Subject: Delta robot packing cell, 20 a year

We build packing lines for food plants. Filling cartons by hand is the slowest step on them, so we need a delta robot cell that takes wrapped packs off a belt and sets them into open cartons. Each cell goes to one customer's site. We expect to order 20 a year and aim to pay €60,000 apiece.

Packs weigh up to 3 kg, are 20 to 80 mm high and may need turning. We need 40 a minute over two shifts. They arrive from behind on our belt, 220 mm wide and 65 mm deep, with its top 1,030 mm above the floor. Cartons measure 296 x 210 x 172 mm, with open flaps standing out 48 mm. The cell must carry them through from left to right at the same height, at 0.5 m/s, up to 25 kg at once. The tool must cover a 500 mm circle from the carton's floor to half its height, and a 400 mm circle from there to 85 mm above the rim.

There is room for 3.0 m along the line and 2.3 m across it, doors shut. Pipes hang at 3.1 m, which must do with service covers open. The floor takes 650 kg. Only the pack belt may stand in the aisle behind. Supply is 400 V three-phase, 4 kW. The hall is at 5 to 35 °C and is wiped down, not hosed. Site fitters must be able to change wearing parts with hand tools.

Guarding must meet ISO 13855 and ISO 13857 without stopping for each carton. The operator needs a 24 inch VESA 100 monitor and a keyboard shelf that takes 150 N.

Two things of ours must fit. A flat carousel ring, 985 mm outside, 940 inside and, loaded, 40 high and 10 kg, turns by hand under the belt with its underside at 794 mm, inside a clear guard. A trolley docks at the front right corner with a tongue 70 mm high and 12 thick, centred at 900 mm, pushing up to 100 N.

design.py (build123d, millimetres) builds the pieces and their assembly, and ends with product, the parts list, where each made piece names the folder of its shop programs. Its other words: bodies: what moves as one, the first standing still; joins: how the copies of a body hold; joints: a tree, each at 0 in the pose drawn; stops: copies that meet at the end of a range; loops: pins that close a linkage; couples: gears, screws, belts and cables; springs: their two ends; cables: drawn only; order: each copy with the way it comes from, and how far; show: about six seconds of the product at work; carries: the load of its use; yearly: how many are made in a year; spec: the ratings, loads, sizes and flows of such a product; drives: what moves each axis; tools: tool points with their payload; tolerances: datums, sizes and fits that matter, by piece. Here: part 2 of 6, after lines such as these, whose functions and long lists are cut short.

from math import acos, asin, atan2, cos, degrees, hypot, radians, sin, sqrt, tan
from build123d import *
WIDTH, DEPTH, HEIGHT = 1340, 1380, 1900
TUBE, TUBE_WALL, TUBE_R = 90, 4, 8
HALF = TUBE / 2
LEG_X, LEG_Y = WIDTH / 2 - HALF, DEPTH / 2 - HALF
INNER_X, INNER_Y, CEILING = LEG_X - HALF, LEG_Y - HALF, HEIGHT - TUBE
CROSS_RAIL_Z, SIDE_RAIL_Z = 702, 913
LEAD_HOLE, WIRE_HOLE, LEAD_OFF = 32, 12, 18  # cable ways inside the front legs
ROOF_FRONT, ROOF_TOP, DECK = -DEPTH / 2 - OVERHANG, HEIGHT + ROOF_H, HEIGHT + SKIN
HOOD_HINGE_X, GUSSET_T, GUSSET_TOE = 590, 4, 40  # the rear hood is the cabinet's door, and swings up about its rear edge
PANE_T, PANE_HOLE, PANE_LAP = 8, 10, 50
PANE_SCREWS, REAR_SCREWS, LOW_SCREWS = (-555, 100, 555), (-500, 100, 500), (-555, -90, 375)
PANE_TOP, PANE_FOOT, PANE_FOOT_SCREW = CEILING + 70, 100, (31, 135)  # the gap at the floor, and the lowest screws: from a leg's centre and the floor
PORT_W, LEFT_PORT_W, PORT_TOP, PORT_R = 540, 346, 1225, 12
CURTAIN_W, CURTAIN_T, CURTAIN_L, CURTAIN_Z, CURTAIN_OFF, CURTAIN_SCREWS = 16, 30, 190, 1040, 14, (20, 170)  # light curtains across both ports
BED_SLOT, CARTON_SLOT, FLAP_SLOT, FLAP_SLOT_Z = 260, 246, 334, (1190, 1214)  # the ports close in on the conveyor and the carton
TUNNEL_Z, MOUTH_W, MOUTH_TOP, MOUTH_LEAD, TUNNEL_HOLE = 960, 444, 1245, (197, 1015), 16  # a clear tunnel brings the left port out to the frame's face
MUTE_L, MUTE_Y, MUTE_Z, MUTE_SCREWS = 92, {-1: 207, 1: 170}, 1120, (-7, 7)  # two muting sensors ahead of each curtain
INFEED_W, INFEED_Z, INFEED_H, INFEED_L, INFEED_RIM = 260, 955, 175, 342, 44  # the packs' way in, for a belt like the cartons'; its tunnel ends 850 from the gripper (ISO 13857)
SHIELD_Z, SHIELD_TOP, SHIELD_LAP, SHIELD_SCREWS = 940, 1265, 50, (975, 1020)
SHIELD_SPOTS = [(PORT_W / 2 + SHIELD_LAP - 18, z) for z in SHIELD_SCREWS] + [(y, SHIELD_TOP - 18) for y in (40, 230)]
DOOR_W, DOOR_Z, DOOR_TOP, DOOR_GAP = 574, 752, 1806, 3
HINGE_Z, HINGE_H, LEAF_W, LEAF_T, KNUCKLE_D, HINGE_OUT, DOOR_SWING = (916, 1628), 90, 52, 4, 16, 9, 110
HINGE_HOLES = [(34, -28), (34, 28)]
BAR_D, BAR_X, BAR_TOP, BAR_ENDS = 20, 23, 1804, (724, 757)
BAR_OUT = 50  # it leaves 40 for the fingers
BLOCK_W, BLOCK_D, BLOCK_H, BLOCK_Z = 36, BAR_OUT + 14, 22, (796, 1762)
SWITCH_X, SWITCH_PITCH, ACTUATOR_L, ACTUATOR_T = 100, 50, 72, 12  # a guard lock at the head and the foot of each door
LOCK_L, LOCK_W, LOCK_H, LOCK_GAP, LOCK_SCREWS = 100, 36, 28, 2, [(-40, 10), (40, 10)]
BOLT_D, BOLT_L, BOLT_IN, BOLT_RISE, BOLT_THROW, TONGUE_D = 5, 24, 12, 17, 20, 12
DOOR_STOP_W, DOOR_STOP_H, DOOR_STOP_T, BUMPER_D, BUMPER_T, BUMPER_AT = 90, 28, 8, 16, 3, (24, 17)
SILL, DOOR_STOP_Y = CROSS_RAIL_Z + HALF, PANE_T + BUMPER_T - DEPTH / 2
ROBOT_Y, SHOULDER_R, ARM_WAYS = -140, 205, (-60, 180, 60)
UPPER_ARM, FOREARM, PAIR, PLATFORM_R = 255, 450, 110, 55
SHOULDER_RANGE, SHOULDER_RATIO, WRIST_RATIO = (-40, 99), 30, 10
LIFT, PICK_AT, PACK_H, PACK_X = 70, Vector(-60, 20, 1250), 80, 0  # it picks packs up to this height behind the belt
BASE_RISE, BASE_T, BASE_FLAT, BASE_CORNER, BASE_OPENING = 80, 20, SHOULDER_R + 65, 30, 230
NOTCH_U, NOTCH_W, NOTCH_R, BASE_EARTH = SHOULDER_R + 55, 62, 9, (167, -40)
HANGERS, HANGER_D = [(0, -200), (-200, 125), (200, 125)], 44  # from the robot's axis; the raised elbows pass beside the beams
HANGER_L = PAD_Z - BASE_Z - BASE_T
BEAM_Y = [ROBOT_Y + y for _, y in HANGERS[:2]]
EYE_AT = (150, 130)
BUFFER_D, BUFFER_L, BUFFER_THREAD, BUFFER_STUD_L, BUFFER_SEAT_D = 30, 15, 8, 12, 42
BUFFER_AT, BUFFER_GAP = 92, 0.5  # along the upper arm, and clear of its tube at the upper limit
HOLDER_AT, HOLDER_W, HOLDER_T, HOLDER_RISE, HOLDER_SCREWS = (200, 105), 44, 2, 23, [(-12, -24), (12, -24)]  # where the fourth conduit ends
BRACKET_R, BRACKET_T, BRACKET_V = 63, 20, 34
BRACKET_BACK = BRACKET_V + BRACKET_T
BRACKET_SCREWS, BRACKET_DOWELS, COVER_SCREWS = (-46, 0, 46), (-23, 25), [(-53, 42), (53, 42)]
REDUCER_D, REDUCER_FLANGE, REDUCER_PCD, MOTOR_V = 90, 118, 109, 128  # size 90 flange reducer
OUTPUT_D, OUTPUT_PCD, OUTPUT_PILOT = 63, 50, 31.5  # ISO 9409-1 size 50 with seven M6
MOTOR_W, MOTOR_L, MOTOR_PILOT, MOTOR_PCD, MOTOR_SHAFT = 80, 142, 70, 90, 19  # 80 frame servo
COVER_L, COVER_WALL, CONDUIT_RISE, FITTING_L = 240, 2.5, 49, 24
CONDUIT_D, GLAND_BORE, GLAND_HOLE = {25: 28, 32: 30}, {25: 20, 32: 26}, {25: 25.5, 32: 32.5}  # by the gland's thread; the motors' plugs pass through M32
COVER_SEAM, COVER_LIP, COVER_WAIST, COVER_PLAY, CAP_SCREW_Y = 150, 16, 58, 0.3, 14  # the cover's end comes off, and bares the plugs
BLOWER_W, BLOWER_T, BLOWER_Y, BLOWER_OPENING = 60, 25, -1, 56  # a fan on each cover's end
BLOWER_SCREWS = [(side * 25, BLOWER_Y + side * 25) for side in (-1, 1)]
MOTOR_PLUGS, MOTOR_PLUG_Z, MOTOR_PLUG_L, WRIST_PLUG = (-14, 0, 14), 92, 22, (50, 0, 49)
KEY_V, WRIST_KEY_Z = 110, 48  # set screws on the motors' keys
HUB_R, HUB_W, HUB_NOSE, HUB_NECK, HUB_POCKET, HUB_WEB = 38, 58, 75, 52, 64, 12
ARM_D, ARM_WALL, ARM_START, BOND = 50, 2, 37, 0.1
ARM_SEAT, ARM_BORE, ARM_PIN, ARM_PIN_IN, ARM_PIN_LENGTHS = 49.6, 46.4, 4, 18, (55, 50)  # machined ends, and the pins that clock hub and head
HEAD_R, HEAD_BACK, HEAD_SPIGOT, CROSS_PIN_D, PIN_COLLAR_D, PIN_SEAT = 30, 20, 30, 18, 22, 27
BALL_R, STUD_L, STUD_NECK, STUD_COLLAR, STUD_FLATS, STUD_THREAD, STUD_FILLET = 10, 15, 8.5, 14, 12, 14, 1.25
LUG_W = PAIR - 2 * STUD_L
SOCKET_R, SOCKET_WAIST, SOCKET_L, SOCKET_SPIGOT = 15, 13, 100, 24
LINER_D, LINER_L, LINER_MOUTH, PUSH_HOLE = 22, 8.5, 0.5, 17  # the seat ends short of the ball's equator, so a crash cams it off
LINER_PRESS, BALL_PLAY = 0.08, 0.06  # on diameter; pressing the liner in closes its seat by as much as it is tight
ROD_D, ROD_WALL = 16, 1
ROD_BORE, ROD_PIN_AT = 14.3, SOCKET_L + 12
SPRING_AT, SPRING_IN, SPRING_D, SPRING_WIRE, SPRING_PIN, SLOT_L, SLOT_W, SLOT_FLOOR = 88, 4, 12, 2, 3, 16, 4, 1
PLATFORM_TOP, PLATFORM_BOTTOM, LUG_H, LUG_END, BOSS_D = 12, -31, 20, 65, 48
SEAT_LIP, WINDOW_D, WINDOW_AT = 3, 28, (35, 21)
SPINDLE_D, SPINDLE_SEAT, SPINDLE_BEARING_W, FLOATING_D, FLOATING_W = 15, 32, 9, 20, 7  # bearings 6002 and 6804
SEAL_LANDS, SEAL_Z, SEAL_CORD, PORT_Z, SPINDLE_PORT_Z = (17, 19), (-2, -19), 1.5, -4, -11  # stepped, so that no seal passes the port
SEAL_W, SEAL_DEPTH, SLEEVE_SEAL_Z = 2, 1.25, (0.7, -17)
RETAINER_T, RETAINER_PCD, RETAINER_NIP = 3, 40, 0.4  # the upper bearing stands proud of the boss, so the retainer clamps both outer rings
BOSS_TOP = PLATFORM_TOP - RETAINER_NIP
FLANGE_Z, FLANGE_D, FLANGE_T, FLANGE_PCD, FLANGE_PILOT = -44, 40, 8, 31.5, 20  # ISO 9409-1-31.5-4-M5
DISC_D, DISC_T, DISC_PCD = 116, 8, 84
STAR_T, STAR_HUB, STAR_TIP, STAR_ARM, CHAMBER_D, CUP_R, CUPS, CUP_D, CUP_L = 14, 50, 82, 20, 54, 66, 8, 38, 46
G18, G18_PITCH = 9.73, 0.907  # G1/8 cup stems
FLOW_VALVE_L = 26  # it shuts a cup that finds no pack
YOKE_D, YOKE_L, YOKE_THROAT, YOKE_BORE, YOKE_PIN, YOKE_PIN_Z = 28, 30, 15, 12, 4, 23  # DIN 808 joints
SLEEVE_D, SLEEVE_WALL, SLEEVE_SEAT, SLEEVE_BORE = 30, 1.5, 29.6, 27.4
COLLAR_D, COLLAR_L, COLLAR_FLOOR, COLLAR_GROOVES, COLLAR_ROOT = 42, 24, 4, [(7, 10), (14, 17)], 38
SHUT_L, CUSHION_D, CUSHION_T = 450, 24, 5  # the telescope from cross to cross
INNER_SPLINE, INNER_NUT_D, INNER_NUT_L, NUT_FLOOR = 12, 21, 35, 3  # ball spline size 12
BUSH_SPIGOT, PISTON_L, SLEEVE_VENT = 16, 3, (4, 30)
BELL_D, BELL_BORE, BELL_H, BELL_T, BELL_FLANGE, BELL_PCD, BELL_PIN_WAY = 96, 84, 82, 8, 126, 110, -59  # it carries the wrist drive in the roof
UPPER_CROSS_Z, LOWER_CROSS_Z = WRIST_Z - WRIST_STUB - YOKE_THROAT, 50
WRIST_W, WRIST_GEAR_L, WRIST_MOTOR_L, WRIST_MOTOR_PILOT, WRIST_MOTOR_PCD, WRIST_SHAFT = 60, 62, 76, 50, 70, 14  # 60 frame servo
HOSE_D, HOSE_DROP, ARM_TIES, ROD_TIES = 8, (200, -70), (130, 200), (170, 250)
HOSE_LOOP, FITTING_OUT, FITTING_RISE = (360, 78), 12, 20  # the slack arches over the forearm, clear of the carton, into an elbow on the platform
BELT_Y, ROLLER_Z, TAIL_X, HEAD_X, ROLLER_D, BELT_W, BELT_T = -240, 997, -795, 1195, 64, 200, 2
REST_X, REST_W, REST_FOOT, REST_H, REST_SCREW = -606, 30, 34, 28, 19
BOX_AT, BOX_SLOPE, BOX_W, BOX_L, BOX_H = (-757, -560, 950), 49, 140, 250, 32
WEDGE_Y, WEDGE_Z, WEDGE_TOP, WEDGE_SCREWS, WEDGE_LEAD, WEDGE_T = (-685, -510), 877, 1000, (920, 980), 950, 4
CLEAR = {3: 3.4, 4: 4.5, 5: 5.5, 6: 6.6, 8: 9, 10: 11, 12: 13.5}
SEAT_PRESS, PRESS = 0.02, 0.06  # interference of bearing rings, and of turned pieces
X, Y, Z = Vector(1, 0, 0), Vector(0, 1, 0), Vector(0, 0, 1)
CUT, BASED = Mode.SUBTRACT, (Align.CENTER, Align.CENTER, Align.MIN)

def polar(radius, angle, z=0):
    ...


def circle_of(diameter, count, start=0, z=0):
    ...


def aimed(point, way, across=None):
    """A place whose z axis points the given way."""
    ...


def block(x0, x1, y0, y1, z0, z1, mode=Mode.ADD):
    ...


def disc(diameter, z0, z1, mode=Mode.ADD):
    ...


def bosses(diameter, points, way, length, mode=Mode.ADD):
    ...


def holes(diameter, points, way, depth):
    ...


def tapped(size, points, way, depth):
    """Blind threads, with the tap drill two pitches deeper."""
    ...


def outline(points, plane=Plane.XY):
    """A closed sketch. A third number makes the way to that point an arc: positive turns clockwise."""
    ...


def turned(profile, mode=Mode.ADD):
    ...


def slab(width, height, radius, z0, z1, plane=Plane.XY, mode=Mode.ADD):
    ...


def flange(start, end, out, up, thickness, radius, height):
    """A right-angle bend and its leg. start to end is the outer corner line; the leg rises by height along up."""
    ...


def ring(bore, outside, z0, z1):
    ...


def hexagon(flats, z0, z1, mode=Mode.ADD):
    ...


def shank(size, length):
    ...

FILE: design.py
def make_supply_gland():
    with BuildPart() as part:
        disc(25, -10, 0)
        hexagon(29, 0, 16)
        disc(24, 16, 24)
        disc(14, -10, 24, CUT)
    return part.part


def make_conduit_fitting(thread):
    with BuildPart() as part:
        disc(thread, -9, 0)
        hexagon({25: 32, 32: 38}[thread], 0, 8)
        disc(CONDUIT_D[thread] + 3, 8, FITTING_L)
        disc(GLAND_BORE[thread], -9, FITTING_L, CUT)
    return part.part


def make_grommet(hole, length, grip=0.2):
    r = hole / 2
    with BuildPart() as part:
        turned([(r - 1.4, -length), (r - 0.4, -length), (r + grip, 1 - length), (r + grip, 0), (r + 1.6, 0), (r + 1.6, 1.5), (r - 1.4, 1.5)])
    return part.part


def make_earth_lug():
    with BuildPart() as part:
        disc(12, 0, 1)
        block(0, 10, -3, 3, 0, 1)
        block(9, 20, -3, 3, 0, 6)
        disc(6.4, 0, 1, CUT)
    return part.part


def make_gland_nut(thread):
    with BuildPart() as part:
        hexagon({22: 27, 25: 30, 32: 36}[thread], 0, 5)
        Hole(thread / 2)
    return part.part


def make_switch_block(width, depth):
    with BuildPart() as part:
        slab(width, width, 3, -depth, 0)
        disc(22, -10, 0, CUT)
    return part.part


def make_push_button():
    # The cap springs back in its guard ring, but is drawn as one with it
    with BuildPart() as part:
        turned([(0, -10), (11, -10), (11, 0), (15, 0), (15, 12), (14, 13), (12, 13), (12, 9), (0, 9)])
    return part.part


def make_switch_knob(diameter, height):
    # The handle turns in its collar, but is drawn as one with it
    with BuildPart() as part:
        turned([(0, -10), (11, -10), (11, 0), (diameter / 2, 0), (diameter / 2, height / 2 - 2), (diameter / 2 - 2, height / 2), (0, height / 2)])
        slab(diameter - 4, 10, 3, 0, height)
    return part.part


# Guards: panes lie flat, with y as the height above the floor.

def pane_plate(half, bottom, row, screws, openings):
    """openings: middle, width, sill and head of each."""
    with BuildSketch() as plan:
        with Locations((0, (bottom + PANE_TOP) / 2)):
            Rectangle(2 * half, PANE_TOP - bottom)
        for middle, width, sill, head in openings:
            with Locations((middle, (sill + head) / 2)):
                Rectangle(width, head - sill, mode=CUT)
        fillet(plan.vertices(), PORT_R)
        with Locations(*[(x, z) for x in screws for z in (row, HEIGHT - HALF)]):
            Circle(PANE_HOLE / 2, mode=CUT)
    extrude(plan.sketch, PANE_T)


def routed_plate(corners):
    with BuildSketch() as plan:
        Polygon(*corners, align=None)
        fillet(plan.vertices(), 6)
    extrude(plan.sketch, PANE_T, dir=Z)


def curtain_holes(middle, width):
    holes(CLEAR[4], [(middle + side * (width / 2 + CURTAIN_OFF), CURTAIN_Z + z) for side in (-1, 1) for z in CURTAIN_SCREWS], Z, PANE_T)


INFEED_SCREWS = [(a * (INFEED_W / 2 + INFEED_RIM - 18), b * (INFEED_H / 2 + INFEED_RIM - 18)) for a in (-1, 1) for b in (-1, 1)]
# Half of the way that bed, carton and flaps need, from the middle of the belt
CARTON_WAY = [(BED_SLOT / 2, CURTAIN_Z - 14), (CARTON_SLOT / 2, CURTAIN_Z + 6), (CARTON_SLOT / 2, FLAP_SLOT_Z[0]), *[(FLAP_SLOT / 2, z) for z in FLAP_SLOT_Z]]


def make_rear_pane():
    hinges = [(side * (HOOD_HINGE_X + HINGE_H / 2), 2 * HINGE_H + 14, DECK - LEAF_W - 7, HEIGHT) for side in (-1, 1)]
    with BuildPart() as part:
        pane_plate(INNER_X + PANE_LAP, PANE_FOOT, CROSS_RAIL_Z, REAR_SCREWS, hinges + [(-PICK_AT.X, INFEED_W, INFEED_Z, INFEED_Z + INFEED_H)])
        holes(PANE_HOLE, foot_spots(LEG_X), Z, PANE_T)
        holes(8, [(x - PICK_AT.X, INFEED_Z + INFEED_H / 2 + z) for x, z in INFEED_SCREWS], Z, PANE_T)
    return part.part


def make_right_pane():
    with BuildPart() as part:
        pane_plate(INNER_Y + PANE_LAP - 20, PANE_FOOT, SIDE_RAIL_Z, PANE_SCREWS, [(BELT_Y, PORT_W, SIDE_RAIL_Z - HALF, PORT_TOP)])
        holes(PANE_HOLE, foot_spots(LEG_Y), Z, PANE_T)
        curtain_holes(BELT_Y, PORT_W)
        holes(8, [(BELT_Y + side * x, z) for side in (-1, 1) for x, z in SHIELD_SPOTS], Z, PANE_T)
    return part.part


def make_left_pane():
    port, beams = [(-BELT_Y, LEFT_PORT_W, CURTAIN_Z, PORT_TOP), (-BELT_Y, BED_SLOT, 0, PORT_TOP)], [(-y, TUBE + 12, CEILING - 6, HEIGHT) for y in BEAM_Y]
    with BuildPart() as part:
        pane_plate(INNER_Y - 8, SIDE_RAIL_Z - 25, SIDE_RAIL_Z, [-x for x in PANE_SCREWS], port + beams)
    return part.part


def foot_spots(leg):
    """The lowest screws of a pane, into legs that stand that far from its middle."""
    return [(side * (leg - PANE_FOOT_SCREW[0]), PANE_FOOT_SCREW[1]) for side in (-1, 1)]


FRONT_LOW_SPOTS = foot_spots(LEG_X) + [(x, CROSS_RAIL_Z) for x in REAR_SCREWS]
LEFT_LOW_SPOTS = foot_spots(LEG_Y) + [(x, SIDE_RAIL_Z) for x in LOW_SCREWS]


def make_front_lower_pane():
    half, top = INNER_X + PANE_LAP, CROSS_RAIL_Z + 25
    with BuildPart() as part:
        routed_plate([(-half, PANE_FOOT), (half, PANE_FOOT), (half, top), (-half, top)])
        holes(PANE_HOLE, FRONT_LOW_SPOTS, Z, PANE_T)
    return part.part


def make_left_lower_pane():
    """Its front corner is cut back under the button box."""
    half, top, step, edge = INNER_Y + PANE_LAP - 20, SIDE_RAIL_Z + 25, WEDGE_Z - 4, -BOX_AT[1] - BOX_L / 2 - 10
    with BuildPart() as part:
        routed_plate([(-half, PANE_FOOT), (half, PANE_FOOT), (half, step), (edge, step), (edge, top), (-half, top)])
        holes(PANE_HOLE, LEFT_LOW_SPOTS, Z, PANE_T)
    return part.part


def make_port_shield():
    """x runs from the middle of the belt."""
    outer, edge = PORT_W / 2 + SHIELD_LAP, PORT_W / 2 + 4
    with BuildPart() as part:
        routed_plate([(BED_SLOT / 2, SHIELD_Z), *CARTON_WAY, (1, FLAP_SLOT_Z[1]), (1, SHIELD_TOP), (edge, SHIELD_TOP), (edge, CURTAIN_Z - 3), (outer, CURTAIN_Z - 3), (outer, SHIELD_Z)])
        holes(8, SHIELD_SPOTS, Z, PANE_T)
        holes(CLEAR[4], [(MUTE_Y[1], MUTE_Z + z) for z in MUTE_SCREWS], Z, PANE_T)
    return part.part


def make_tunnel_mouth():
    half = [(MOUTH_W / 2, MOUTH_TOP), (MOUTH_W / 2, TUNNEL_Z), (BED_SLOT / 2, TUNNEL_Z), *CARTON_WAY]
    with BuildPart() as part:
        routed_plate(half + [(-x, z) for x, z in half[::-1]])
        curtain_holes(0, LEFT_PORT_W)
        for side in (-1, 1):
            holes(CLEAR[4], [(side * MUTE_Y[-1], MUTE_Z + z) for z in MUTE_SCREWS], Z, PANE_T)
            holes(TUNNEL_HOLE, [(side * MOUTH_LEAD[0], MOUTH_LEAD[1])], Z, PANE_T)
    return part.part


def make_tunnel_wall():
    """x runs outward from the left pane."""
    with BuildPart() as part:
        block(0, WIDTH / 2 - INNER_X, TUNNEL_Z, PORT_TOP, 0, PANE_T)
        holes(TUNNEL_HOLE, [(-REST_X - INNER_X, REST_Z + REST_SCREW)], Z, PANE_T)  # for the driver
    return part.part


def make_tunnel_plate(width, length):
    with BuildPart() as part:
        block(0, length, -width / 2, width / 2, 0, PANE_T)
    return part.part


def make_infeed_flange():
    with BuildPart() as part:
        slab(INFEED_W + 2 * INFEED_RIM, INFEED_H + 2 * INFEED_RIM, PORT_R, 0, PANE_T)
        slab(INFEED_W, INFEED_H, PORT_R, 0, PANE_T, mode=CUT)
        holes(8, INFEED_SCREWS, Z, PANE_T)
    return part.part


def make_muting_sensor():
    """It stands on its foot, and looks toward x from the far end."""
    with BuildPart() as part:
        slab(14, 24, 2, 0, MUTE_L)
        holes(4, [(0, y) for y in MUTE_SCREWS], Z, 10)
        holes(8, [(7, y, MUTE_L - 8) for y in (-5, 5)], -X, 1)
    return part.part


def make_curtain_bar():
    """y = 0 lies on the pane; the window looks toward x."""
    with BuildPart() as part:
        slab(CURTAIN_W, CURTAIN_T, 2, -CURTAIN_L / 2, CURTAIN_L / 2, Plane((0, CURTAIN_T / 2, 0)))
        slab(12, CURTAIN_L - 6, 2, -1, 0, Plane((CURTAIN_W / 2, CURTAIN_T / 2, 0), Y, X), CUT)
        holes(4, [(0, 0, z - CURTAIN_L / 2) for z in CURTAIN_SCREWS], Y, 10)
    return part.part


def make_door():
    """x runs from the middle of the cell to the hinges."""
    with BuildPart() as part:
        slab(DOOR_W, DOOR_TOP - DOOR_Z, 4, 0, PANE_T, Plane((DOOR_GAP + DOOR_W / 2, (DOOR_TOP + DOOR_Z) / 2, 0)))
        holes(8, [(INNER_X - x, level + z) for level in HINGE_Z for x, z in HINGE_HOLES] + [(BAR_X, z) for z in BLOCK_Z], Z, PANE_T)
        holes(CLEAR[4], [(SWITCH_X + x * SWITCH_PITCH / 2, z) for x in (-1, 1) for z in (SILL + BOLT_RISE, CEILING - BOLT_RISE)], Z, PANE_T)
    return part.part


def hinge_leaf(side):
    slab(LEAF_W - 9, HINGE_H, 5, -HINGE_OUT, LEAF_T - HINGE_OUT, Plane((side * (LEAF_W + 9) / 2, 0, 0), X, -Y))
    holes(CLEAR[6], [(side * x, HINGE_OUT, z) for x, z in HINGE_HOLES], -Y, LEAF_T)


def knuckle(side, z0, z1):
    disc(KNUCKLE_D, z0, z1)
    block(0, side * 16, HINGE_OUT - LEAF_T, HINGE_OUT - 1.5, z0, z1)


def make_hinge_frame_leaf():
    with BuildPart() as part:
        hinge_leaf(1)
        for side in (-1, 1):
            knuckle(1, *sorted((side * HINGE_H / 6, side * HINGE_H / 2)))
        disc(8, -HINGE_H / 2, HINGE_H / 2)
        lug = [Vector(x, HINGE_OUT - LEAF_T).rotate(Axis.Z, DOOR_SWING) for x in (-5, -18)]
        for side in (-1, 1):
            extrude(outline([(v.X, v.Y) for v in lug] + [(7, lug[1].Y + 2), (7, 0)], Plane.XY.offset(side * 22)), 5, both=True)  # opening stop
    return part.part


def make_hinge_door_leaf():
    with BuildPart() as part:
        hinge_leaf(-1)
        knuckle(-1, 0.05 - HINGE_H / 6, HINGE_H / 6 - 0.05)
        disc(8.1, -HINGE_H / 2, HINGE_H / 2, CUT)
    return part.part


def make_door_bar(bottom):
    with BuildPart() as part:
        disc(BAR_D, bottom, BAR_TOP)
        tapped(6, [(0, BAR_D / 2, z) for z in BLOCK_Z], -Y, 13)
    return part.part


def make_bar_block():
    with BuildPart() as part:
        slab(BLOCK_W, BLOCK_D, 4, -BLOCK_H / 2, BLOCK_H / 2, Plane((0, BAR_OUT - BLOCK_D / 2, 0)))
        Hole(BAR_D / 2 + 0.1)
        holes(CLEAR[6], [(0, 0, 0)], Y, BAR_OUT)
    return part.part


def make_door_stop():
    with BuildPart() as part:
        block(-DOOR_STOP_W / 2, DOOR_STOP_W / 2, 0, DOOR_STOP_H, 0, DOOR_STOP_T)
    return part.part


def make_door_bumper():
    with BuildPart() as part:
        disc(BUMPER_D, -BUMPER_T, 0)
    return part.part


BOLT_AT = Vector(0, BOLT_IN - LOCK_W / 2, BOLT_RISE)


def make_guard_lock():
    """It stands on its rail; the actuator's tongue enters from -y."""
    with BuildPart() as part:
        slab(LOCK_L, LOCK_W, 2, 0, LOCK_H)
        block(BOLT_L / 2 - BOLT_THROW, BOLT_THROW - BOLT_L / 2, -LOCK_W / 2, BOLT_AT.Y + 12, BOLT_RISE - 8, BOLT_RISE + 8, CUT)
        holes(BOLT_D + 0.1, [BOLT_AT - X * BOLT_L / 2], X, BOLT_L + BOLT_THROW)
        disc(WIRE_HOLE + 4, 0, 2, CUT)  # the lead leaves through the foot
        with Locations(*[(*spot, LOCK_H) for spot in LOCK_SCREWS]):
            CounterBoreHole(CLEAR[4] / 2, 4.5, 4)
    return part.part


def make_lock_bolt():
    with BuildPart() as part:
        bosses(BOLT_D, [BOLT_AT - X * BOLT_L / 2], X, BOLT_L)
    return part.part


def make_door_actuator():
    eye = ACTUATOR_T + LOCK_GAP + BOLT_IN
    with BuildPart() as part:
        slab(ACTUATOR_L, 18, 2, 0, ACTUATOR_T)
        turned([(0, 0), (TONGUE_D / 2, 0), (TONGUE_D / 2, eye + 5), (TONGUE_D / 2 - 3, eye + 10), (0, eye + 10)])
        holes(BOLT_D + 2, [(-TONGUE_D, 0, eye)], X, 2 * TONGUE_D)
        holes(4, [(x * SWITCH_PITCH / 2, 0) for x in (-1, 1)], Z, 10)
    return part.part


# Robot base and shoulder drives. A drive's z runs from the middle of its arm toward the motor, its y points up and its x inward.

def on_spoke(k, spot):
    return Vector(spot).rotate(Axis.Z, ARM_WAYS[k] - ARM_WAYS[0])


# Each buffer faces its arm squarely, and stops it before the elbow reaches the roof floor.
BUFFER_SEAT = Pos(SHOULDER_R, 0, -BASE_RISE) * Rot(0, SHOULDER_RANGE[0], 0) * aimed((BUFFER_AT, 0, ARM_D / 2 + BUFFER_GAP + BUFFER_L), -Z, X)


def make_base_plate():
    with BuildPart() as part:
        with BuildSketch() as plan:
            RegularPolygon(BASE_FLAT, 6, major_radius=False, rotation=30)
            fillet(plan.vertices(), BASE_CORNER)
            Circle(BASE_OPENING / 2, mode=CUT)
            with PolarLocations(0, 3):
                with Locations((NOTCH_U + BASE_FLAT / 2, 0)):
                    RectangleRounded(BASE_FLAT, NOTCH_W, NOTCH_R, mode=CUT)
        extrude(amount=BASE_T)
        for way in (0, 120, 240):
            spot = lambda u, v=BRACKET_V + BRACKET_T / 2: Vector(u, v).rotate(Axis.Z, way)
            holes(CLEAR[10], [spot(SHOULDER_R - u) for u in BRACKET_SCREWS], Z, BASE_T)
            holes(6, [spot(SHOULDER_R - u) for u in BRACKET_DOWELS], Z, BASE_T)
            holes(10, [spot(*EYE_AT)], Z, BASE_T)
            seat = Plane(Rot(0, 0, way) * BUFFER_SEAT)
            holes(BUFFER_SEAT_D, [seat.origin], seat.z_dir, 2 * BASE_T)
            holes(BUFFER_THREAD, [seat.origin], -seat.z_dir, BASE_T)
        holes(CLEAR[12], [Vector(at).rotate(Axis.Z, -ARM_WAYS[0]) for at in HANGERS], Z, BASE_T)
        for diameter, k, spots in ((6, 1, [BASE_EARTH]), (5, 1, [Vector(HOLDER_AT) + at for at in HOLDER_SCREWS]), (WIRE_HOLE, 2, [HOSE_DROP])):
            holes(diameter, [on_spoke(k, at) for at in spots], Z, BASE_T)
    return part.part


def make_hanger():
    with BuildPart() as part:
        disc(HANGER_D, 0, HANGER_L)
        chamfer(part.edges().filter_by(GeomType.CIRCLE), 1)
        disc(CLEAR[12], 0, HANGER_L, CUT)
    return part.part


def make_conduit_holder():
    with BuildPart() as part:
        flange((-HOLDER_W / 2, 0, 0), (HOLDER_W / 2, 0, 0), Y, Z, HOLDER_T, HOLDER_T, HOLDER_RISE + HOLDER_W / 2)
        block(-HOLDER_W / 2, HOLDER_W / 2, -34, -2 * HOLDER_T, 0, HOLDER_T)
        holes(GLAND_HOLE[25], [(0, 0, HOLDER_RISE)], -Y, HOLDER_T)
        holes(CLEAR[6], HOLDER_SCREWS, Z, HOLDER_T)
    return part.part

def make_eye_bolt():
    with BuildPart() as part:
        turned(shank(10, 17) + [(12.5, 0), (11, 6), (0, 6)])
        with Locations(aimed((0, 0, 23), Y)):
            Torus(17.5, 5)
    return part.part


def make_buffer():
    with BuildPart() as part:
        turned(shank(BUFFER_THREAD, BUFFER_STUD_L) + [(BUFFER_D / 2, 0), (BUFFER_D / 2, BUFFER_L - 2), (BUFFER_D / 2 - 2, BUFFER_L, -2), (0, BUFFER_L)])
    return part.part


def horseshoe(radius, top, corner, z):
    """The section of a drive's bracket and cover: round below the axis, square above it."""
    points = [(-radius, 0), (0, -radius, -radius), (radius, 0, -radius), (radius, top - corner), (radius - corner, top, -corner), (corner - radius, top), (-radius, top - corner, -corner)]
    return outline(points, Plane.XY.offset(z))


def make_drive_bracket():
    with BuildPart() as part:
        extrude(horseshoe(BRACKET_R, BASE_RISE, 2, 0), BRACKET_T)
        disc(REDUCER_D, 0, BRACKET_T, CUT)
        chamfer(part.edges().filter_by(GeomType.CIRCLE).filter_by(lambda e: abs(e.radius - REDUCER_D / 2) < 0.01).sort_by(Axis.Z)[-1], 0.5)
        tapped(5, circle_of(REDUCER_PCD, 8, 22.5, BRACKET_T), -Z, 14)
        holes(CLEAR[4], COVER_SCREWS, Z, BRACKET_T)
        tapped(10, [(u, BASE_RISE, BRACKET_T / 2) for u in BRACKET_SCREWS], -Y, 23)
        holes(6, [(u, BASE_RISE, BRACKET_T / 2) for u in BRACKET_DOWELS], -Y, 12)
    return part.part


# Sections of cover and cap: place along the axis, radius, top and corner
WAIST = (COVER_WAIST, BASE_RISE - 4, 14)
COVER_ROWS = [(0, BRACKET_R, BASE_RISE - 2, 6), (50, BRACKET_R, BASE_RISE - 2, 6), (110, *WAIST), (COVER_SEAM, *WAIST)]
CAP_ROWS = [(COVER_SEAM, *WAIST), (COVER_SEAM + COVER_LIP, *WAIST), (COVER_L - 18, 57, BASE_RISE - 6, 16), (COVER_L, 42, BASE_RISE - 9, 16)]


def cap_screw(side, inset=0):
    return [(side * (COVER_WAIST - inset), CAP_SCREW_Y, COVER_SEAM + COVER_LIP / 2)]


def cover_shell(rows):
    loft([horseshoe(r, top, corner, z) for z, r, top, corner in rows], ruled=True)
    loft([horseshoe(r - COVER_WALL, top - COVER_WALL, corner - COVER_WALL, min(z, COVER_L - COVER_WALL)) for z, r, top, corner in rows], ruled=True, mode=CUT)


def make_drive_cover():
    waist = lambda inset: horseshoe(*(size - inset for size in WAIST), COVER_SEAM - 4)
    with BuildPart() as part:
        cover_shell(COVER_ROWS)
        extrude(waist(1), 4, dir=Z)
        extrude(waist(COVER_WALL + COVER_PLAY), 4 + COVER_LIP, dir=Z)
        extrude(waist(2 * COVER_WALL + COVER_PLAY), 4 + COVER_LIP, dir=Z, mode=CUT)
        for side in (-1, 1):
            bosses(12, cap_screw(side, COVER_WALL), -side * X, 10)
            holes(5, cap_screw(side, COVER_WALL), -side * X, 10)
        bosses(16, COVER_SCREWS, Z, 16)
        holes(5, COVER_SCREWS, Z, 12)
        with Locations(*[(0, -BRACKET_R, z) for z in range(22, 87, 16)]):
            Box(64, 40, 8, mode=CUT)  # the fan's air leaves here, past motor and reducer
    return part.part


def make_cover_cap():
    with BuildPart() as part:
        cover_shell(CAP_ROWS)
        holes(CLEAR[4], cap_screw(-1, -1), X, 2 * BRACKET_R)
        holes(GLAND_HOLE[32], [(0, CONDUIT_RISE, COVER_L)], -Z, 5)
        bosses(12, [(*spot, COVER_L) for spot in BLOWER_SCREWS], -Z, 12)
        holes(5, [(*spot, COVER_L) for spot in BLOWER_SCREWS], -Z, 12)
        holes(BLOWER_OPENING, [(0, BLOWER_Y, COVER_L)], -Z, 5)
    return part.part


def make_motor_fan():
    with BuildPart() as part:
        slab(BLOWER_W, BLOWER_W, 4, 0, BLOWER_T)
        disc(BLOWER_OPENING, 0, BLOWER_T, CUT)
        disc(28, 0, BLOWER_T)
        with Locations(*[Rot(0, 0, 45 * k) * Pos(0, 0, BLOWER_T - 1) for k in range(4)]):
            Box(BLOWER_W - 2, 2, 2)
        with Locations(*[Rot(0, 0, 72 * k) * Pos(19, 0, 11) * Rot(35, 0, 0) for k in range(5)]):
            Box(15, 14, 1.2)
        holes(CLEAR[4], [(x, y - BLOWER_Y) for x, y in BLOWER_SCREWS], Z, BLOWER_T)
    return part.part


def make_reducer_housing():
    with BuildPart() as part:
        disc(REDUCER_D, BRACKET_V + 2, 100)
        disc(REDUCER_FLANGE, BRACKET_BACK, BRACKET_BACK + 8)
        slab(MOTOR_W, MOTOR_W, 10, 100, MOTOR_V)
        for bore, z0, z1 in ((80, BRACKET_V, 56), (70, 56, 90), (40, 90, MOTOR_V), (MOTOR_PILOT, MOTOR_V - 4, MOTOR_V)):
            disc(bore, z0, z1, CUT)
        holes(CLEAR[5], circle_of(REDUCER_PCD, 8, 22.5, BRACKET_BACK), Z, 8)
        holes(5, circle_of(MOTOR_PCD, 4, 45, MOTOR_V), -Z, 14)
        holes(8, [(0, 0, KEY_V)], X, MOTOR_W)
    return part.part


def make_reducer_output():
    with BuildPart() as part:
        face = HUB_W / 2
        turned([(0, face + 5), (OUTPUT_PILOT / 2, face + 5), (OUTPUT_PILOT / 2, face), (OUTPUT_D / 2, face), (OUTPUT_D / 2, 43), (27.5, 43), (27.5, 56), (34.5, 56), (34.5, 88), (6.5, 88), (6.5, 62), (0, 62)])
        holes(6, circle_of(OUTPUT_PCD, 8, 0, face), Z, 11)
    return part.part


def make_reducer_sun():
    with BuildPart() as part:
        disc(12, 64, 92)
        disc(36, 92, MOTOR_V - 6)
        disc(MOTOR_SHAFT, 95, MOTOR_V, CUT)
        block(0, 12.3, -3, 3, 95, MOTOR_V, CUT)
        holes(5, [(0, 0, KEY_V)], X, MOTOR_W)
    return part.part


def servo_case(width, length, pilot, pcd):
    slab(width, width, width / 8, 0, length)
    disc(pilot, -3, 0)
    holes(CLEAR[5], circle_of(pcd, 4, 45), Z, 10)
    with Locations(*circle_of(pcd + 11, 4, 45, 10)):
        Box(20, 20, length, align=BASED, mode=CUT)


def plug_nose(play, mode):
    block(-4 - play, 4 + play, -6 - play, 6 + play, -12 - play, 0, mode)
    block(-2 - play, 2 + play, 0, 6.6 + play, -10 - play, -6, mode)  # the latch


def make_motor_plug():
    with BuildPart() as part:
        slab(12, 18, 3, 0, MOTOR_PLUG_L)
        plug_nose(0, Mode.ADD)
    return part.part


def make_motor_housing():
    with BuildPart() as part:
        servo_case(MOTOR_W, MOTOR_L, MOTOR_PILOT, MOTOR_PCD)
        for bore, z0, z1 in ((22, -3, 2), (42, 2, 14), (68, 14, 76), (32, 76, 85), (64, 85, MOTOR_L - 3)):
            disc(bore, z0, z1, CUT)
        for x in MOTOR_PLUGS:
            block(x - 6, x + 6, MOTOR_W / 2, MOTOR_W / 2 + 18, MOTOR_PLUG_Z - 30, MOTOR_PLUG_Z)  # keyed power, brake and encoder sockets
            with Locations((x, CONDUIT_RISE, MOTOR_PLUG_Z)):
                plug_nose(0.05, CUT)
    return part.part


def make_motor_rotor():
    with BuildPart() as part:
        for diameter, z0, z1 in ((MOTOR_SHAFT, -32, 0), (20, 0, 14), (25, 14, 76), (40, 20, 70), (15, 76, 116), (8, 116, 134)):
            disc(diameter, z0, z1)
        block(0, 12, -3, 3, -30, -8)
    return part.part


# Upper arm: x runs from the shoulder to the elbow, z along the shoulder's axis.

def make_arm_hub():
    with BuildPart() as part:
        with BuildSketch() as side:
            Circle(HUB_R)
            Rectangle(HUB_NECK, HUB_W, align=(Align.MIN, Align.CENTER))
            fillet(side.vertices().filter_by(lambda v: 0 < v.X < HUB_R), 20)
        extrude(amount=HUB_W / 2, both=True)
        bosses(HUB_W - 1, [(HUB_NECK, 0, 0)], X, HUB_NOSE - HUB_NECK)
        disc(OUTPUT_PILOT - 0.15, HUB_W / 2, HUB_W / 2 + 3)
        chamfer(part.edges().sort_by(Axis.Z)[-1], 0.5)
        disc(HUB_POCKET, -HUB_W / 2, HUB_W / 2 - HUB_WEB, CUT)
        holes(ARM_SEAT + BOND, [(ARM_START, 0, 0)], X, HUB_NOSE)
        chamfer(part.edges().filter_by(GeomType.CIRCLE).group_by(Axis.X)[-1].sort_by(SortBy.RADIUS)[0], 0.5)
        holes(ARM_PIN, [(ARM_START + ARM_PINS[0], 0, -HUB_W)], Z, 2 * HUB_W)
        pattern = circle_of(OUTPUT_PCD, 8, 0, HUB_W / 2)
        holes(6, pattern[:1], -Z, HUB_WEB)
        holes(CLEAR[6], pattern[1:], -Z, HUB_WEB)
        holes(5, [(0, 0, 0)], Z, HUB_W)
    return part.part


HUB_CAP = [(0, -3), (HUB_POCKET / 2 - 0.6, -3), (HUB_POCKET / 2 - 0.1, -2.5), (HUB_POCKET / 2 - 0.1, 0), (34, 0), (34, 1.5), (32.5, 3), (0, 3)]


def make_hub_cap():
    with BuildPart() as part:
        turned(HUB_CAP)
        Hole(CLEAR[5] / 2)
    return part.part


ARM_TUBE_L, ARM_SEAT_L, ARM_BORE_L = UPPER_ARM - HEAD_BACK - ARM_START, HUB_NOSE - ARM_START + 1, HEAD_SPIGOT + 1
ARM_PINS = ARM_PIN_IN + 6, ARM_TUBE_L - ARM_PIN_IN


def make_arm_tube():
    inside, bored = ARM_D / 2 - ARM_WALL, ARM_TUBE_L - ARM_BORE_L
    with BuildPart() as part:
        turned([(inside, 0), (ARM_SEAT / 2, 0), (ARM_SEAT / 2, ARM_SEAT_L), (ARM_D / 2, ARM_SEAT_L), (ARM_D / 2, ARM_TUBE_L), (ARM_BORE / 2, ARM_TUBE_L), (ARM_BORE / 2, bored), (inside, bored)])
        holes(ARM_PIN, [(-ARM_D, 0, z) for z in ARM_PINS], X, 2 * ARM_D)
    return part.part


HEAD_FIT, HEAD_END, HEAD_HOLLOW = (ARM_BORE - BOND) / 2, -HEAD_BACK - HEAD_SPIGOT, (38, 36)
ELBOW_HEAD = [(0, HEAD_END), (HEAD_FIT - 1, HEAD_END), (HEAD_FIT, HEAD_END + 1), (HEAD_FIT, -HEAD_BACK), (HEAD_R - 2, -HEAD_BACK), (HEAD_R, 2 - HEAD_BACK), (HEAD_R, 13), (HEAD_R - 3, 13), (HEAD_R - 20, 30, -17), (0, 30)]


def make_elbow_head():
    with BuildPart() as part:
        turned(ELBOW_HEAD)
        holes(HEAD_HOLLOW[0], [(0, 0, HEAD_END)], Z, HEAD_HOLLOW[1])
        holes(CROSS_PIN_D, [(-HEAD_R, 0, 0)], X, 2 * HEAD_R)
        holes(PIN_COLLAR_D + 2, [(-PIN_SEAT, 0, 0)], -X, HEAD_R)
        holes(6, [(0, HEAD_R, 0)], -Y, HEAD_R)  # a screw locks the pin against the torque of its studs
        holes(ARM_PIN, [(-HEAD_R, 0, -HEAD_BACK - ARM_PIN_IN)], X, 2 * HEAD_R)
    return part.part


def make_elbow_pin():
    with BuildPart() as part:
        disc(CROSS_PIN_D + PRESS, -LUG_W / 2, LUG_W / 2)  # pressed into the head, up to its collar
        disc(PIN_COLLAR_D, -LUG_W / 2, -PIN_SEAT)
        ends = part.edges().filter_by(GeomType.CIRCLE).sort_by(Axis.Z)
        chamfer([ends[0], ends[-1]], 0.8)
        for side in (-1, 1):
            tapped(8, [(0, 0, side * LUG_W / 2)], -side * Z, STUD_THREAD + 2)
    return part.part


NECK_Z = -sqrt(BALL_R ** 2 - (STUD_NECK / 2) ** 2)
BALL_TIP = sqrt(BALL_R ** 2 - 3 ** 2)
BALL_STUD = [(0, -STUD_L - STUD_THREAD), (3.2, -STUD_L - STUD_THREAD), (4, 0.8 - STUD_L - STUD_THREAD), (4, -STUD_L - 2.5), (3.1, -STUD_L - 2.5), (3.1, -STUD_L), (STUD_COLLAR / 2, -STUD_L),
             (STUD_COLLAR / 2, 3 - STUD_L), (STUD_NECK / 2 + STUD_FILLET, 3 - STUD_L), (STUD_NECK / 2, 3 - STUD_L + STUD_FILLET, STUD_FILLET), (STUD_NECK / 2, NECK_Z), (3, BALL_TIP, -BALL_R), (0, BALL_TIP)]


def make_ball_stud():
    with BuildPart() as part:
        turned(BALL_STUD)
        for side in (-1, 1):
            block(side * STUD_FLATS / 2, side * BALL_R, -BALL_R, BALL_R, -STUD_L, 3 - STUD_L, CUT)
    return part.part


# Forearm: z runs along the rod, x points away from the other rod of the pair.

WAIST_Z, SPIGOT_R = sqrt(SOCKET_R ** 2 - 12 ** 2), (ROD_BORE - BOND) / 2
SOCKET_TIP, SOCKET_FLAT = -sqrt(SOCKET_R ** 2 - 3 ** 2), 26
SOCKET = [(0, SOCKET_TIP), (3, SOCKET_TIP), (SOCKET_R, 0, -SOCKET_R), (12, WAIST_Z, -SOCKET_R), (SOCKET_WAIST / 2, 18), (SOCKET_WAIST / 2, 44), (ROD_D / 2, 54), (ROD_D / 2, SOCKET_L),
          (SPIGOT_R, SOCKET_L), (SPIGOT_R, SOCKET_L + SOCKET_SPIGOT - 0.8), (SPIGOT_R - 0.8, SOCKET_L + SOCKET_SPIGOT), (0, SOCKET_L + SOCKET_SPIGOT)]


def make_socket():
    with BuildPart() as part:
        turned(SOCKET)
        block(-20, LINER_MOUTH, -20, 20, -20, SOCKET_FLAT, CUT)
        holes(LINER_D, [(LINER_MOUTH, 0, 0)], X, LINER_L)
        holes(PUSH_HOLE, [(0, 0, 0)], X, SOCKET_R)  # a worn liner is pushed out through here
        with BuildSketch(Plane.YZ.offset(SLOT_FLOOR)):
            with Locations((0, SPRING_AT)):
                SlotOverall(SLOT_L, SLOT_W, rotation=90)
        extrude(amount=-ROD_D, mode=CUT)
        holes(SPRING_PIN, [(-SPRING_IN, -ROD_D, SPRING_AT), (0, -ROD_D, ROD_PIN_AT)], Y, 2 * ROD_D)
    return part.part


CUP_RADIUS, LINER_R, LINER_BACK = BALL_R + (BALL_PLAY + LINER_PRESS) / 2, (LINER_D + LINER_PRESS) / 2, LINER_MOUTH + LINER_L
LINER_OUTSIDE = [(LINER_R, LINER_MOUTH), (LINER_R, LINER_BACK - 0.5), (LINER_R - 0.5, LINER_BACK)]
LINER_INSIDE = [(sqrt(CUP_RADIUS ** 2 - (LINER_BACK - 1) ** 2), LINER_BACK), (sqrt(CUP_RADIUS ** 2 - (LINER_BACK - 1) ** 2), LINER_BACK - 1), (sqrt(CUP_RADIUS ** 2 - LINER_MOUTH ** 2), LINER_MOUTH, CUP_RADIUS)]


def make_liner():
    with BuildPart() as part:
        turned(LINER_OUTSIDE + LINER_INSIDE)
    return part.part


def make_forearm_tube():
    with BuildPart() as part:
        disc(ROD_D, SOCKET_L, FOREARM - SOCKET_L)
        disc(ROD_D - 2 * ROD_WALL, SOCKET_L, FOREARM - SOCKET_L, CUT)
        for end, way in ((SOCKET_L, Z), (FOREARM - SOCKET_L, -Z)):
            holes(ROD_BORE, [(0, 0, end)], way, SOCKET_SPIGOT + 1)
        holes(SPRING_PIN, [(0, -ROD_D, z) for z in (ROD_PIN_AT, FOREARM - ROD_PIN_AT)], Y, 2 * ROD_D)
    return part.part


SPRING_SPAN = PAIR - 2 * SPRING_IN  # the pins lie inboard of the balls, so the pull keeps each rod from spinning


def make_forearm_spring():
    hook, body = 3.5, 38
    centre = SPRING_SPAN / 2 + (SPRING_PIN + SPRING_WIRE) / 2 - hook
    with BuildPart() as part:
        disc(SPRING_D, -body, body)  # the coils as a sleeve
        disc(SPRING_D - 2 * SPRING_WIRE, -body, body, CUT)
        for side in (-1, 1):
            block(-SPRING_D / 2 + 0.5, SPRING_D / 2 - 0.5, -SPRING_WIRE / 2, SPRING_WIRE / 2, side * (body - 2), side * body)
            bosses(SPRING_WIRE - 0.1, [(0, 0, side * (body - 1))], side * Z, centre - hook - body + 1)
            with Locations(aimed((0, 0, side * centre), Y, X)):
                Torus(hook, SPRING_WIRE / 2)
    return part.part


def make_hose_tie(diameter):
    """Round a tube of that diameter and the hose, which lies toward x."""
    apart = (diameter + HOSE_D) / 2
    tangent = degrees(acos((diameter - HOSE_D) / 2 / apart))
    with BuildPart() as part:
        with BuildSketch():
            for band, mode in ((1, Mode.ADD), (0, CUT)):
                big, small = diameter / 2 + band, HOSE_D / 2 + band
                a, b = polar(big, tangent), X * apart + polar(small, tangent)
                with BuildLine():
                    ThreePointArc(a, (-big, 0), (a.X, -a.Y))
                    Line((a.X, -a.Y), (b.X, -b.Y))
                    ThreePointArc((b.X, -b.Y), (apart + small, 0), b)
                    Line(b, a)
                make_face(mode=mode)
        extrude(amount=2.4, both=True)
    return part.part


# Platform and gripper: the origin lies amid the six balls.

def make_platform():
    with BuildPart() as part:
        with BuildSketch() as plan:
            with PolarLocations(LUG_END / 2, 3):
                Rectangle(LUG_END, LUG_W)
            fillet(plan.vertices().filter_by(lambda v: hypot(v.X, v.Y) < LUG_END), 12)
            fillet(plan.vertices().filter_by(lambda v: hypot(v.X, v.Y) > LUG_END), 2)
        extrude(amount=LUG_H / 2, both=True)
        disc(BOSS_D, PLATFORM_BOTTOM - SEAT_LIP, BOSS_TOP)
        Hole(SLEEVE_RELIEF / 2)
        disc(SPINDLE_SEAT, PLATFORM_BOTTOM, BOSS_TOP, CUT)  # the lip under the bearings carries tool and payload
        chamfer(part.edges().group_by(Axis.Z)[-1].sort_by(SortBy.RADIUS)[0], 0.3)
        tapped(3, circle_of(RETAINER_PCD, 3, 60, BOSS_TOP), -Z, 7)
        for way in (0, 120, 240):
            for side in (-90, 90):
                tapped(8, [polar(PLATFORM_R, way) + polar(LUG_W / 2, way + side)], -polar(1, way + side), STUD_THREAD + 2)
            holes(WINDOW_D, [polar(WINDOW_AT[0], way, -LUG_H / 2) + polar(WINDOW_AT[1], way + side) for side in (-90, 90)], Z, LUG_H)
        holes(6, [(LUG_END, 0, PORT_Z)], -X, 8)  # vacuum port
        holes(5, [(LUG_END, 0, PORT_Z)], -X, LUG_END)
    return part.part


SLEEVE_ENDS = PLATFORM_BOTTOM + FLOATING_W, PLATFORM_TOP - SPINDLE_BEARING_W
SLEEVE_OUTSIDE, SLEEVE_RELIEF, SLEEVE_PORT = SPINDLE_SEAT - 0.04, 28, (SPINDLE_PORT_Z - 2.5, PORT_Z + 2.5)
UPPER_BORE, LOWER_BORE = (land / 2 + 0.05 for land in SEAL_LANDS)
# Each seal enters its bore over a cone of 20 degrees.
SLEEVE_INSIDE = [(SLEEVE_RELIEF / 2, SLEEVE_ENDS[0]), (SLEEVE_RELIEF / 2, SLEEVE_ENDS[0] + 0.5), (LOWER_BORE + 0.7, SLEEVE_ENDS[0] + 0.5), (LOWER_BORE, SLEEVE_ENDS[0] + 2.5),
                 (LOWER_BORE, SEAL_Z[0] - 6), (UPPER_BORE, SEAL_Z[0] - 3), (UPPER_BORE, SLEEVE_ENDS[1] - 0.5), (SLEEVE_RELIEF / 2, SLEEVE_ENDS[1] - 0.5), (SLEEVE_RELIEF / 2, SLEEVE_ENDS[1])]
SLEEVE_SKIN = [(SLEEVE_OUTSIDE / 2, SLEEVE_ENDS[1]), (SLEEVE_OUTSIDE / 2, SLEEVE_ENDS[0] + 0.4), (SLEEVE_OUTSIDE / 2 - 0.4, SLEEVE_ENDS[0])]
SLEEVE_ROOT = SPINDLE_SEAT - 2 * SEAL_DEPTH
SLEEVE_GROOVES = [(z - SEAL_W / 2, z + SEAL_W / 2, SLEEVE_ROOT) for z in SLEEVE_SEAL_Z] + [(*SLEEVE_PORT, SLEEVE_RELIEF)]


def make_seal_sleeve():
    """It parts the outer rings of the spindle's bearings, and leads the vacuum in between the two seals."""
    with BuildPart() as part:
        turned(SLEEVE_INSIDE + SLEEVE_SKIN)
        for z0, z1, root in SLEEVE_GROOVES:
            turned([(root / 2, z0), (SPINDLE_SEAT, z0), (SPINDLE_SEAT, z1), (root / 2, z1)], CUT)
        holes(3.5, [(-SPINDLE_SEAT, 0, SPINDLE_PORT_Z)], X, 2 * SPINDLE_SEAT)
    return part.part


def make_bearing_retainer():
    with BuildPart() as part:
        disc(BOSS_D, 0, RETAINER_T)
        Hole(SLEEVE_RELIEF / 2)
        holes(CLEAR[3], circle_of(RETAINER_PCD, 3, 60), Z, RETAINER_T)
    return part.part


def make_hose_fitting():
    """The hose enters from x."""
    with BuildPart() as part:
        disc(6, -5, 0)
        hexagon(12, 0, 5)
        disc(13, 5, FITTING_OUT + 7)
        bosses(12, [(0, 0, FITTING_OUT)], X, FITTING_RISE)
        disc(4, -5, FITTING_OUT + 3, CUT)
        holes(5, [(0, 0, FITTING_OUT)], X, FITTING_RISE)
    return part.part


SPINDLE_TOP, SEAL_ROOT = LOWER_CROSS_Z - YOKE_THROAT, 12.5
SEAL_ROOTS = [land - 2 * SEAL_DEPTH for land in SEAL_LANDS]
SPINDLE_GROOVES = [(z - SEAL_W / 2, z + SEAL_W / 2, root) for z, root in zip(SEAL_Z, SEAL_ROOTS)] + [(SPINDLE_PORT_Z - 2, SPINDLE_PORT_Z + 2, SEAL_ROOTS[0])]
# The nut clamps the upper bearing's inner ring against a shoulder; the lower bearing's ring finds its place on a sliding seat, over a collar.
# With the yoke's pin and the nut off, the spindle draws out by hand, with both its seals.
FLOATING_R, FLOATING_Z, (UPPER_LAND, LOWER_LAND) = FLOATING_D / 2 - 0.01, PLATFORM_BOTTOM - 0.3, (land / 2 for land in SEAL_LANDS)
SPINDLE = [(0, FLANGE_Z), (FLANGE_D / 2 - 0.5, FLANGE_Z), (FLANGE_D / 2, FLANGE_Z + 0.5), (FLANGE_D / 2, FLANGE_Z + FLANGE_T), (FLOATING_R + 2.5, FLANGE_Z + FLANGE_T),
           (FLOATING_R + 1.5, FLANGE_Z + FLANGE_T + 1), (FLOATING_R + 1.5, FLOATING_Z), (FLOATING_R, FLOATING_Z),
           (FLOATING_R, SLEEVE_ENDS[0] - 0.5), (LOWER_LAND, SLEEVE_ENDS[0] + 0.5), (LOWER_LAND, SEAL_Z[1] + 2.5), (UPPER_LAND, SEAL_Z[1] + 5.5), (UPPER_LAND, SLEEVE_ENDS[1]), (SPINDLE_D / 2, SLEEVE_ENDS[1]),
           (SPINDLE_D / 2, 18.2), (SPINDLE_D / 2 - 0.8, 19), (YOKE_BORE / 2 - 0.01, 19), (YOKE_BORE / 2 - 0.01, SPINDLE_TOP - 0.5), (YOKE_BORE / 2 - 0.51, SPINDLE_TOP), (0, SPINDLE_TOP)]


def make_o_ring(bore, cord=SEAL_CORD):
    with BuildPart() as part:
        Torus((bore + cord) / 2, cord / 2)
    return part.part


def make_spindle():
    with BuildPart() as part:
        turned(SPINDLE)
        for z0, z1, root in SPINDLE_GROOVES:
            turned([(root / 2, z0), (SPINDLE_D, z0), (SPINDLE_D, z1), (root / 2, z1)], CUT)
        disc(FLANGE_PILOT, FLANGE_Z, FLANGE_Z + 4, CUT)
        disc(6, FLANGE_Z, SPINDLE_PORT_Z + 3, CUT)
        holes(3.5, [(-SPINDLE_D, 0, SPINDLE_PORT_Z)], X, 2 * SPINDLE_D)
        holes(5, circle_of(FLANGE_PCD, 4, 45, FLANGE_Z) + [(FLANGE_PCD / 2, 0, FLANGE_Z)], Z, FLANGE_T)
        holes(YOKE_PIN, [(0, -YOKE_D, LOWER_CROSS_Z - YOKE_PIN_Z)], Y, 2 * YOKE_D)
    return part.part


def make_spindle_nut():
    with BuildPart() as part:
        turned([(SPINDLE_D / 2, 0), (8.9, 0), (12.5, 1.5), (12.5, 5), (SPINDLE_D / 2, 5)])
        with PolarLocations(12.5, 4):
            Box(4, 4, 12, mode=CUT)
    return part.part


GRIPPER_DISC = [(0, -DISC_T), (DISC_D / 2, -DISC_T), (DISC_D / 2, -2), (DISC_D / 2 - 2, 0), (FLANGE_PILOT / 2 - 0.02, 0), (FLANGE_PILOT / 2 - 0.02, 2.3), (FLANGE_PILOT / 2 - 0.52, 2.8),
                (SEAL_ROOT / 2, 2.8), (SEAL_ROOT / 2, 3.7), (0, 3.7)]  # the last step carries the O-ring
DISC_DOWEL = 4.5


def make_gripper_disc():
    with BuildPart() as part:
        turned(GRIPPER_DISC)
        Hole(3)
        holes(CLEAR[5], circle_of(FLANGE_PCD, 4, 45), -Z, DISC_T)
        holes(5, circle_of(DISC_PCD, 4, 22.5), -Z, DISC_T)
        holes(5, [(FLANGE_PCD / 2, 0, 0)], -Z, DISC_DOWEL)  # blind, as the vacuum lies below
    return part.part


CHAMBER_H, GASKET_SEAT, GASKET_H, AIRWAY = 11, (58, 63.4), 1.6, 6.8


def make_manifold():
    with BuildPart() as part:
        with BuildSketch() as plan:
            Circle(STAR_HUB)
            with PolarLocations(STAR_TIP / 2, CUPS):
                Rectangle(STAR_TIP, STAR_ARM)
            fillet(plan.vertices().filter_by(lambda v: hypot(v.X, v.Y) < CUP_R), 7)
            fillet(plan.vertices().filter_by(lambda v: hypot(v.X, v.Y) > CUP_R), 4)
        extrude(amount=-STAR_T)
        disc(CHAMBER_D, -CHAMBER_H, 0, CUT)
        turned([(d / 2, 0) for d in GASKET_SEAT] + [(d / 2, -GASKET_H) for d in GASKET_SEAT[::-1]], CUT)
        for tip in circle_of(2 * STAR_TIP, CUPS):
            holes(AIRWAY, [tip - Z * 6.5], -tip, STAR_TIP - 20)
            holes(8, [tip - Z * 6.5], -tip, 8)
        holes(CLEAR[5], circle_of(DISC_PCD, 4, 22.5), -Z, STAR_T)
        holes(G18, circle_of(2 * CUP_R, CUPS, 0, -STAR_T), Z, 7)
        holes(8.8, circle_of(2 * CUP_R, CUPS, 0, -STAR_T), Z, 9)
    return part.part


def make_flow_valve():
    with BuildPart() as part:
        disc(G18, 0, 5)
        hexagon(17, -FLOW_VALVE_L, 0)
        disc(G18, -FLOW_VALVE_L, 7 - FLOW_VALVE_L, CUT)
        disc(4, -FLOW_VALVE_L, 5, CUT)  # without its ball and filter
    return part.part


def make_suction_cup():
    r = CUP_D / 2
    with BuildPart() as part:
        turned([(2.5, 5), (G18 / 2, 5), (G18 / 2, 0), (r - 2, 0), (r, -2), (r, -16), (r - 7, -20), (r, -25), (r - 7, -30), (r, -35), (r - 7, -39), (r, -CUP_L), (r - 2, -CUP_L), (r - 9, -39), (r - 9, -20), (2.5, -16)])
    return part.part


# Rotation axis

def yoke_fork():
    extrude(outline([(-6, 0), (0, -6, -6), (6, 0, -6), (6, YOKE_THROAT), (-6, YOKE_THROAT)], Plane.YZ), 12.5, both=True)
    block(-8, 8, -8, 8, -8, YOKE_L, CUT)
    disc(YOKE_D, YOKE_THROAT, YOKE_L)
    holes(7.06, [(-YOKE_D, 0, 0)], X, 2 * YOKE_D)


def make_yoke():
    with BuildPart() as part:
        yoke_fork()
        disc(YOKE_BORE, YOKE_THROAT, YOKE_L, CUT)
        holes(YOKE_PIN, [(0, -YOKE_D, YOKE_PIN_Z)], Y, 2 * YOKE_D)
    return part.part


def make_keyed_yoke():
    """The key turns the telescope, and the cross pin carries it."""
    with BuildPart() as part:
        yoke_fork()
        disc(WRIST_SHAFT, YOKE_THROAT, YOKE_L, CUT)
        block(0, 9.3, -2.5, 2.5, YOKE_THROAT, YOKE_L, CUT)  # DIN 6885 key 5 x 5
        holes(YOKE_PIN, [(0, -YOKE_D, YOKE_PIN_Z)], Y, 2 * YOKE_D)
    return part.part


def make_joint_cross():
    with BuildPart() as part:
        Box(15.9, 15.9, 12)
        for way in (X, Y):
            bosses(7, [-way * 12.5], way, 25)
    return part.part


# The telescope: a preloaded ball spline, whose nut sits in the head of a tube. Sizes run down from the upper cross, with it shut.
NUT_PLAY, KEYWAY_DEPTH, BUSH_TOP, COLLAR_SEAT = 0.04, 1.5, YOKE_L + CUSHION_T, YOKE_L + COLLAR_FLOOR
BUSH_L = INNER_NUT_L + NUT_FLOOR
BUSH_HEAD, INNER_END = BUSH_L - BUSH_SPIGOT, SHUT_L - COLLAR_SEAT - PISTON_L - 4
SLEEVE_L, STROKE = SHUT_L - COLLAR_SEAT - BUSH_TOP - BUSH_HEAD, INNER_END - BUSH_TOP - BUSH_L - CUSHION_T


def ball_tracks(diameter, track, z0, z1, mode):
    bosses(track, circle_of(diameter + 1, 2, z=z0), Z, z1 - z0, mode)


def make_inner_spline_shaft():
    with BuildPart() as part:
        disc(INNER_SPLINE, YOKE_THROAT, INNER_END)
        chamfer(part.edges().sort_by(Axis.Z)[0], 0.5)
        ball_tracks(INNER_SPLINE, 3, 0, INNER_END, CUT)
        holes(YOKE_PIN, [(0, -YOKE_D, YOKE_PIN_Z)], Y, 2 * YOKE_D)
        tapped(5, [(0, 0, INNER_END)], -Z, 12)
    return part.part


def make_spline_nut():
    with BuildPart() as part:
        disc(INNER_NUT_D, 0, INNER_NUT_L)
        disc(INNER_SPLINE + 0.06, 0, INNER_NUT_L, CUT)
        ball_tracks(INNER_SPLINE, 2.98, 0, INNER_NUT_L, Mode.ADD)  # the rows of balls as ribs
        block(-2, 2, INNER_NUT_D / 2 - KEYWAY_DEPTH, INNER_NUT_D, INNER_NUT_L / 2 - 7, INNER_NUT_L / 2 + 7, CUT)
    return part.part


NUT_SEAT, BUSH_HOLE, BUSH_FIT = (INNER_NUT_D + NUT_PLAY) / 2, INNER_SPLINE + 1, (SLEEVE_BORE - BOND) / 2
BUSH_BORE = [(NUT_SEAT + 0.5, 0), (NUT_SEAT, 0.5), (NUT_SEAT, INNER_NUT_L), (BUSH_HOLE / 2, INNER_NUT_L), (BUSH_HOLE / 2, BUSH_L)]
BUSH_SKIN = [(BUSH_FIT - 0.5, BUSH_L), (BUSH_FIT, BUSH_L - 0.5), (BUSH_FIT, BUSH_HEAD), (SLEEVE_D / 2, BUSH_HEAD), (SLEEVE_D / 2, 0)]


def make_telescope_bush():
    """The nut is bonded in, and a set screw in its keyway clocks it."""
    with BuildPart() as part:
        turned(BUSH_BORE + BUSH_SKIN)
        holes(4, [(0, 0, INNER_NUT_L / 2)], Y, SLEEVE_D)
    return part.part


def make_telescope_piston():
    return ring(CLEAR[5], CUSHION_D, 0, PISTON_L)


SLEEVE_SEATS = COLLAR_L - COLLAR_FLOOR + 1, SLEEVE_L - BUSH_SPIGOT - 1


def make_telescope_tube():
    with BuildPart() as part:
        disc(SLEEVE_SEAT, 0, SLEEVE_SEATS[0])
        disc(SLEEVE_D, SLEEVE_SEATS[0], SLEEVE_L)
        disc(SLEEVE_D - 2 * SLEEVE_WALL, 0, SLEEVE_L, CUT)
        disc(SLEEVE_BORE, SLEEVE_SEATS[1], SLEEVE_L, CUT)
        holes(SLEEVE_VENT[0], [(0, -SLEEVE_D, SLEEVE_VENT[1])], Y, 2 * SLEEVE_D)
    return part.part


COLLAR = [(0, YOKE_THROAT), (YOKE_BORE / 2 - 0.51, YOKE_THROAT), (YOKE_BORE / 2 - 0.01, YOKE_THROAT + 0.5), (YOKE_BORE / 2 - 0.01, YOKE_L), (COLLAR_D / 2 - 2, YOKE_L), (COLLAR_D / 2, YOKE_L + 2),
          (COLLAR_D / 2, YOKE_L + COLLAR_L - 2), (COLLAR_D / 2 - 2, YOKE_L + COLLAR_L), (0, YOKE_L + COLLAR_L)]


def make_telescope_collar():
    with BuildPart() as part:
        turned(COLLAR)
        for groove in COLLAR_GROOVES:
            turned([(COLLAR_ROOT / 2, YOKE_L + z) for z in groove] + [(COLLAR_D, YOKE_L + z) for z in groove[::-1]], CUT)
        disc(SLEEVE_SEAT + BOND, COLLAR_SEAT, YOKE_L + COLLAR_L, CUT)
        chamfer(part.edges().group_by(Axis.Z)[-1].sort_by(SortBy.RADIUS)[0], 0.5)
        holes(YOKE_PIN, [(0, -YOKE_D, YOKE_PIN_Z)], Y, 2 * YOKE_D)
    return part.part

BELL = [(BELL_FLANGE / 2, 0), (BELL_FLANGE / 2, BELL_T), (BELL_D / 2, BELL_T), (BELL_D / 2, BELL_H - 1), (BELL_D / 2 - 1, BELL_H)]
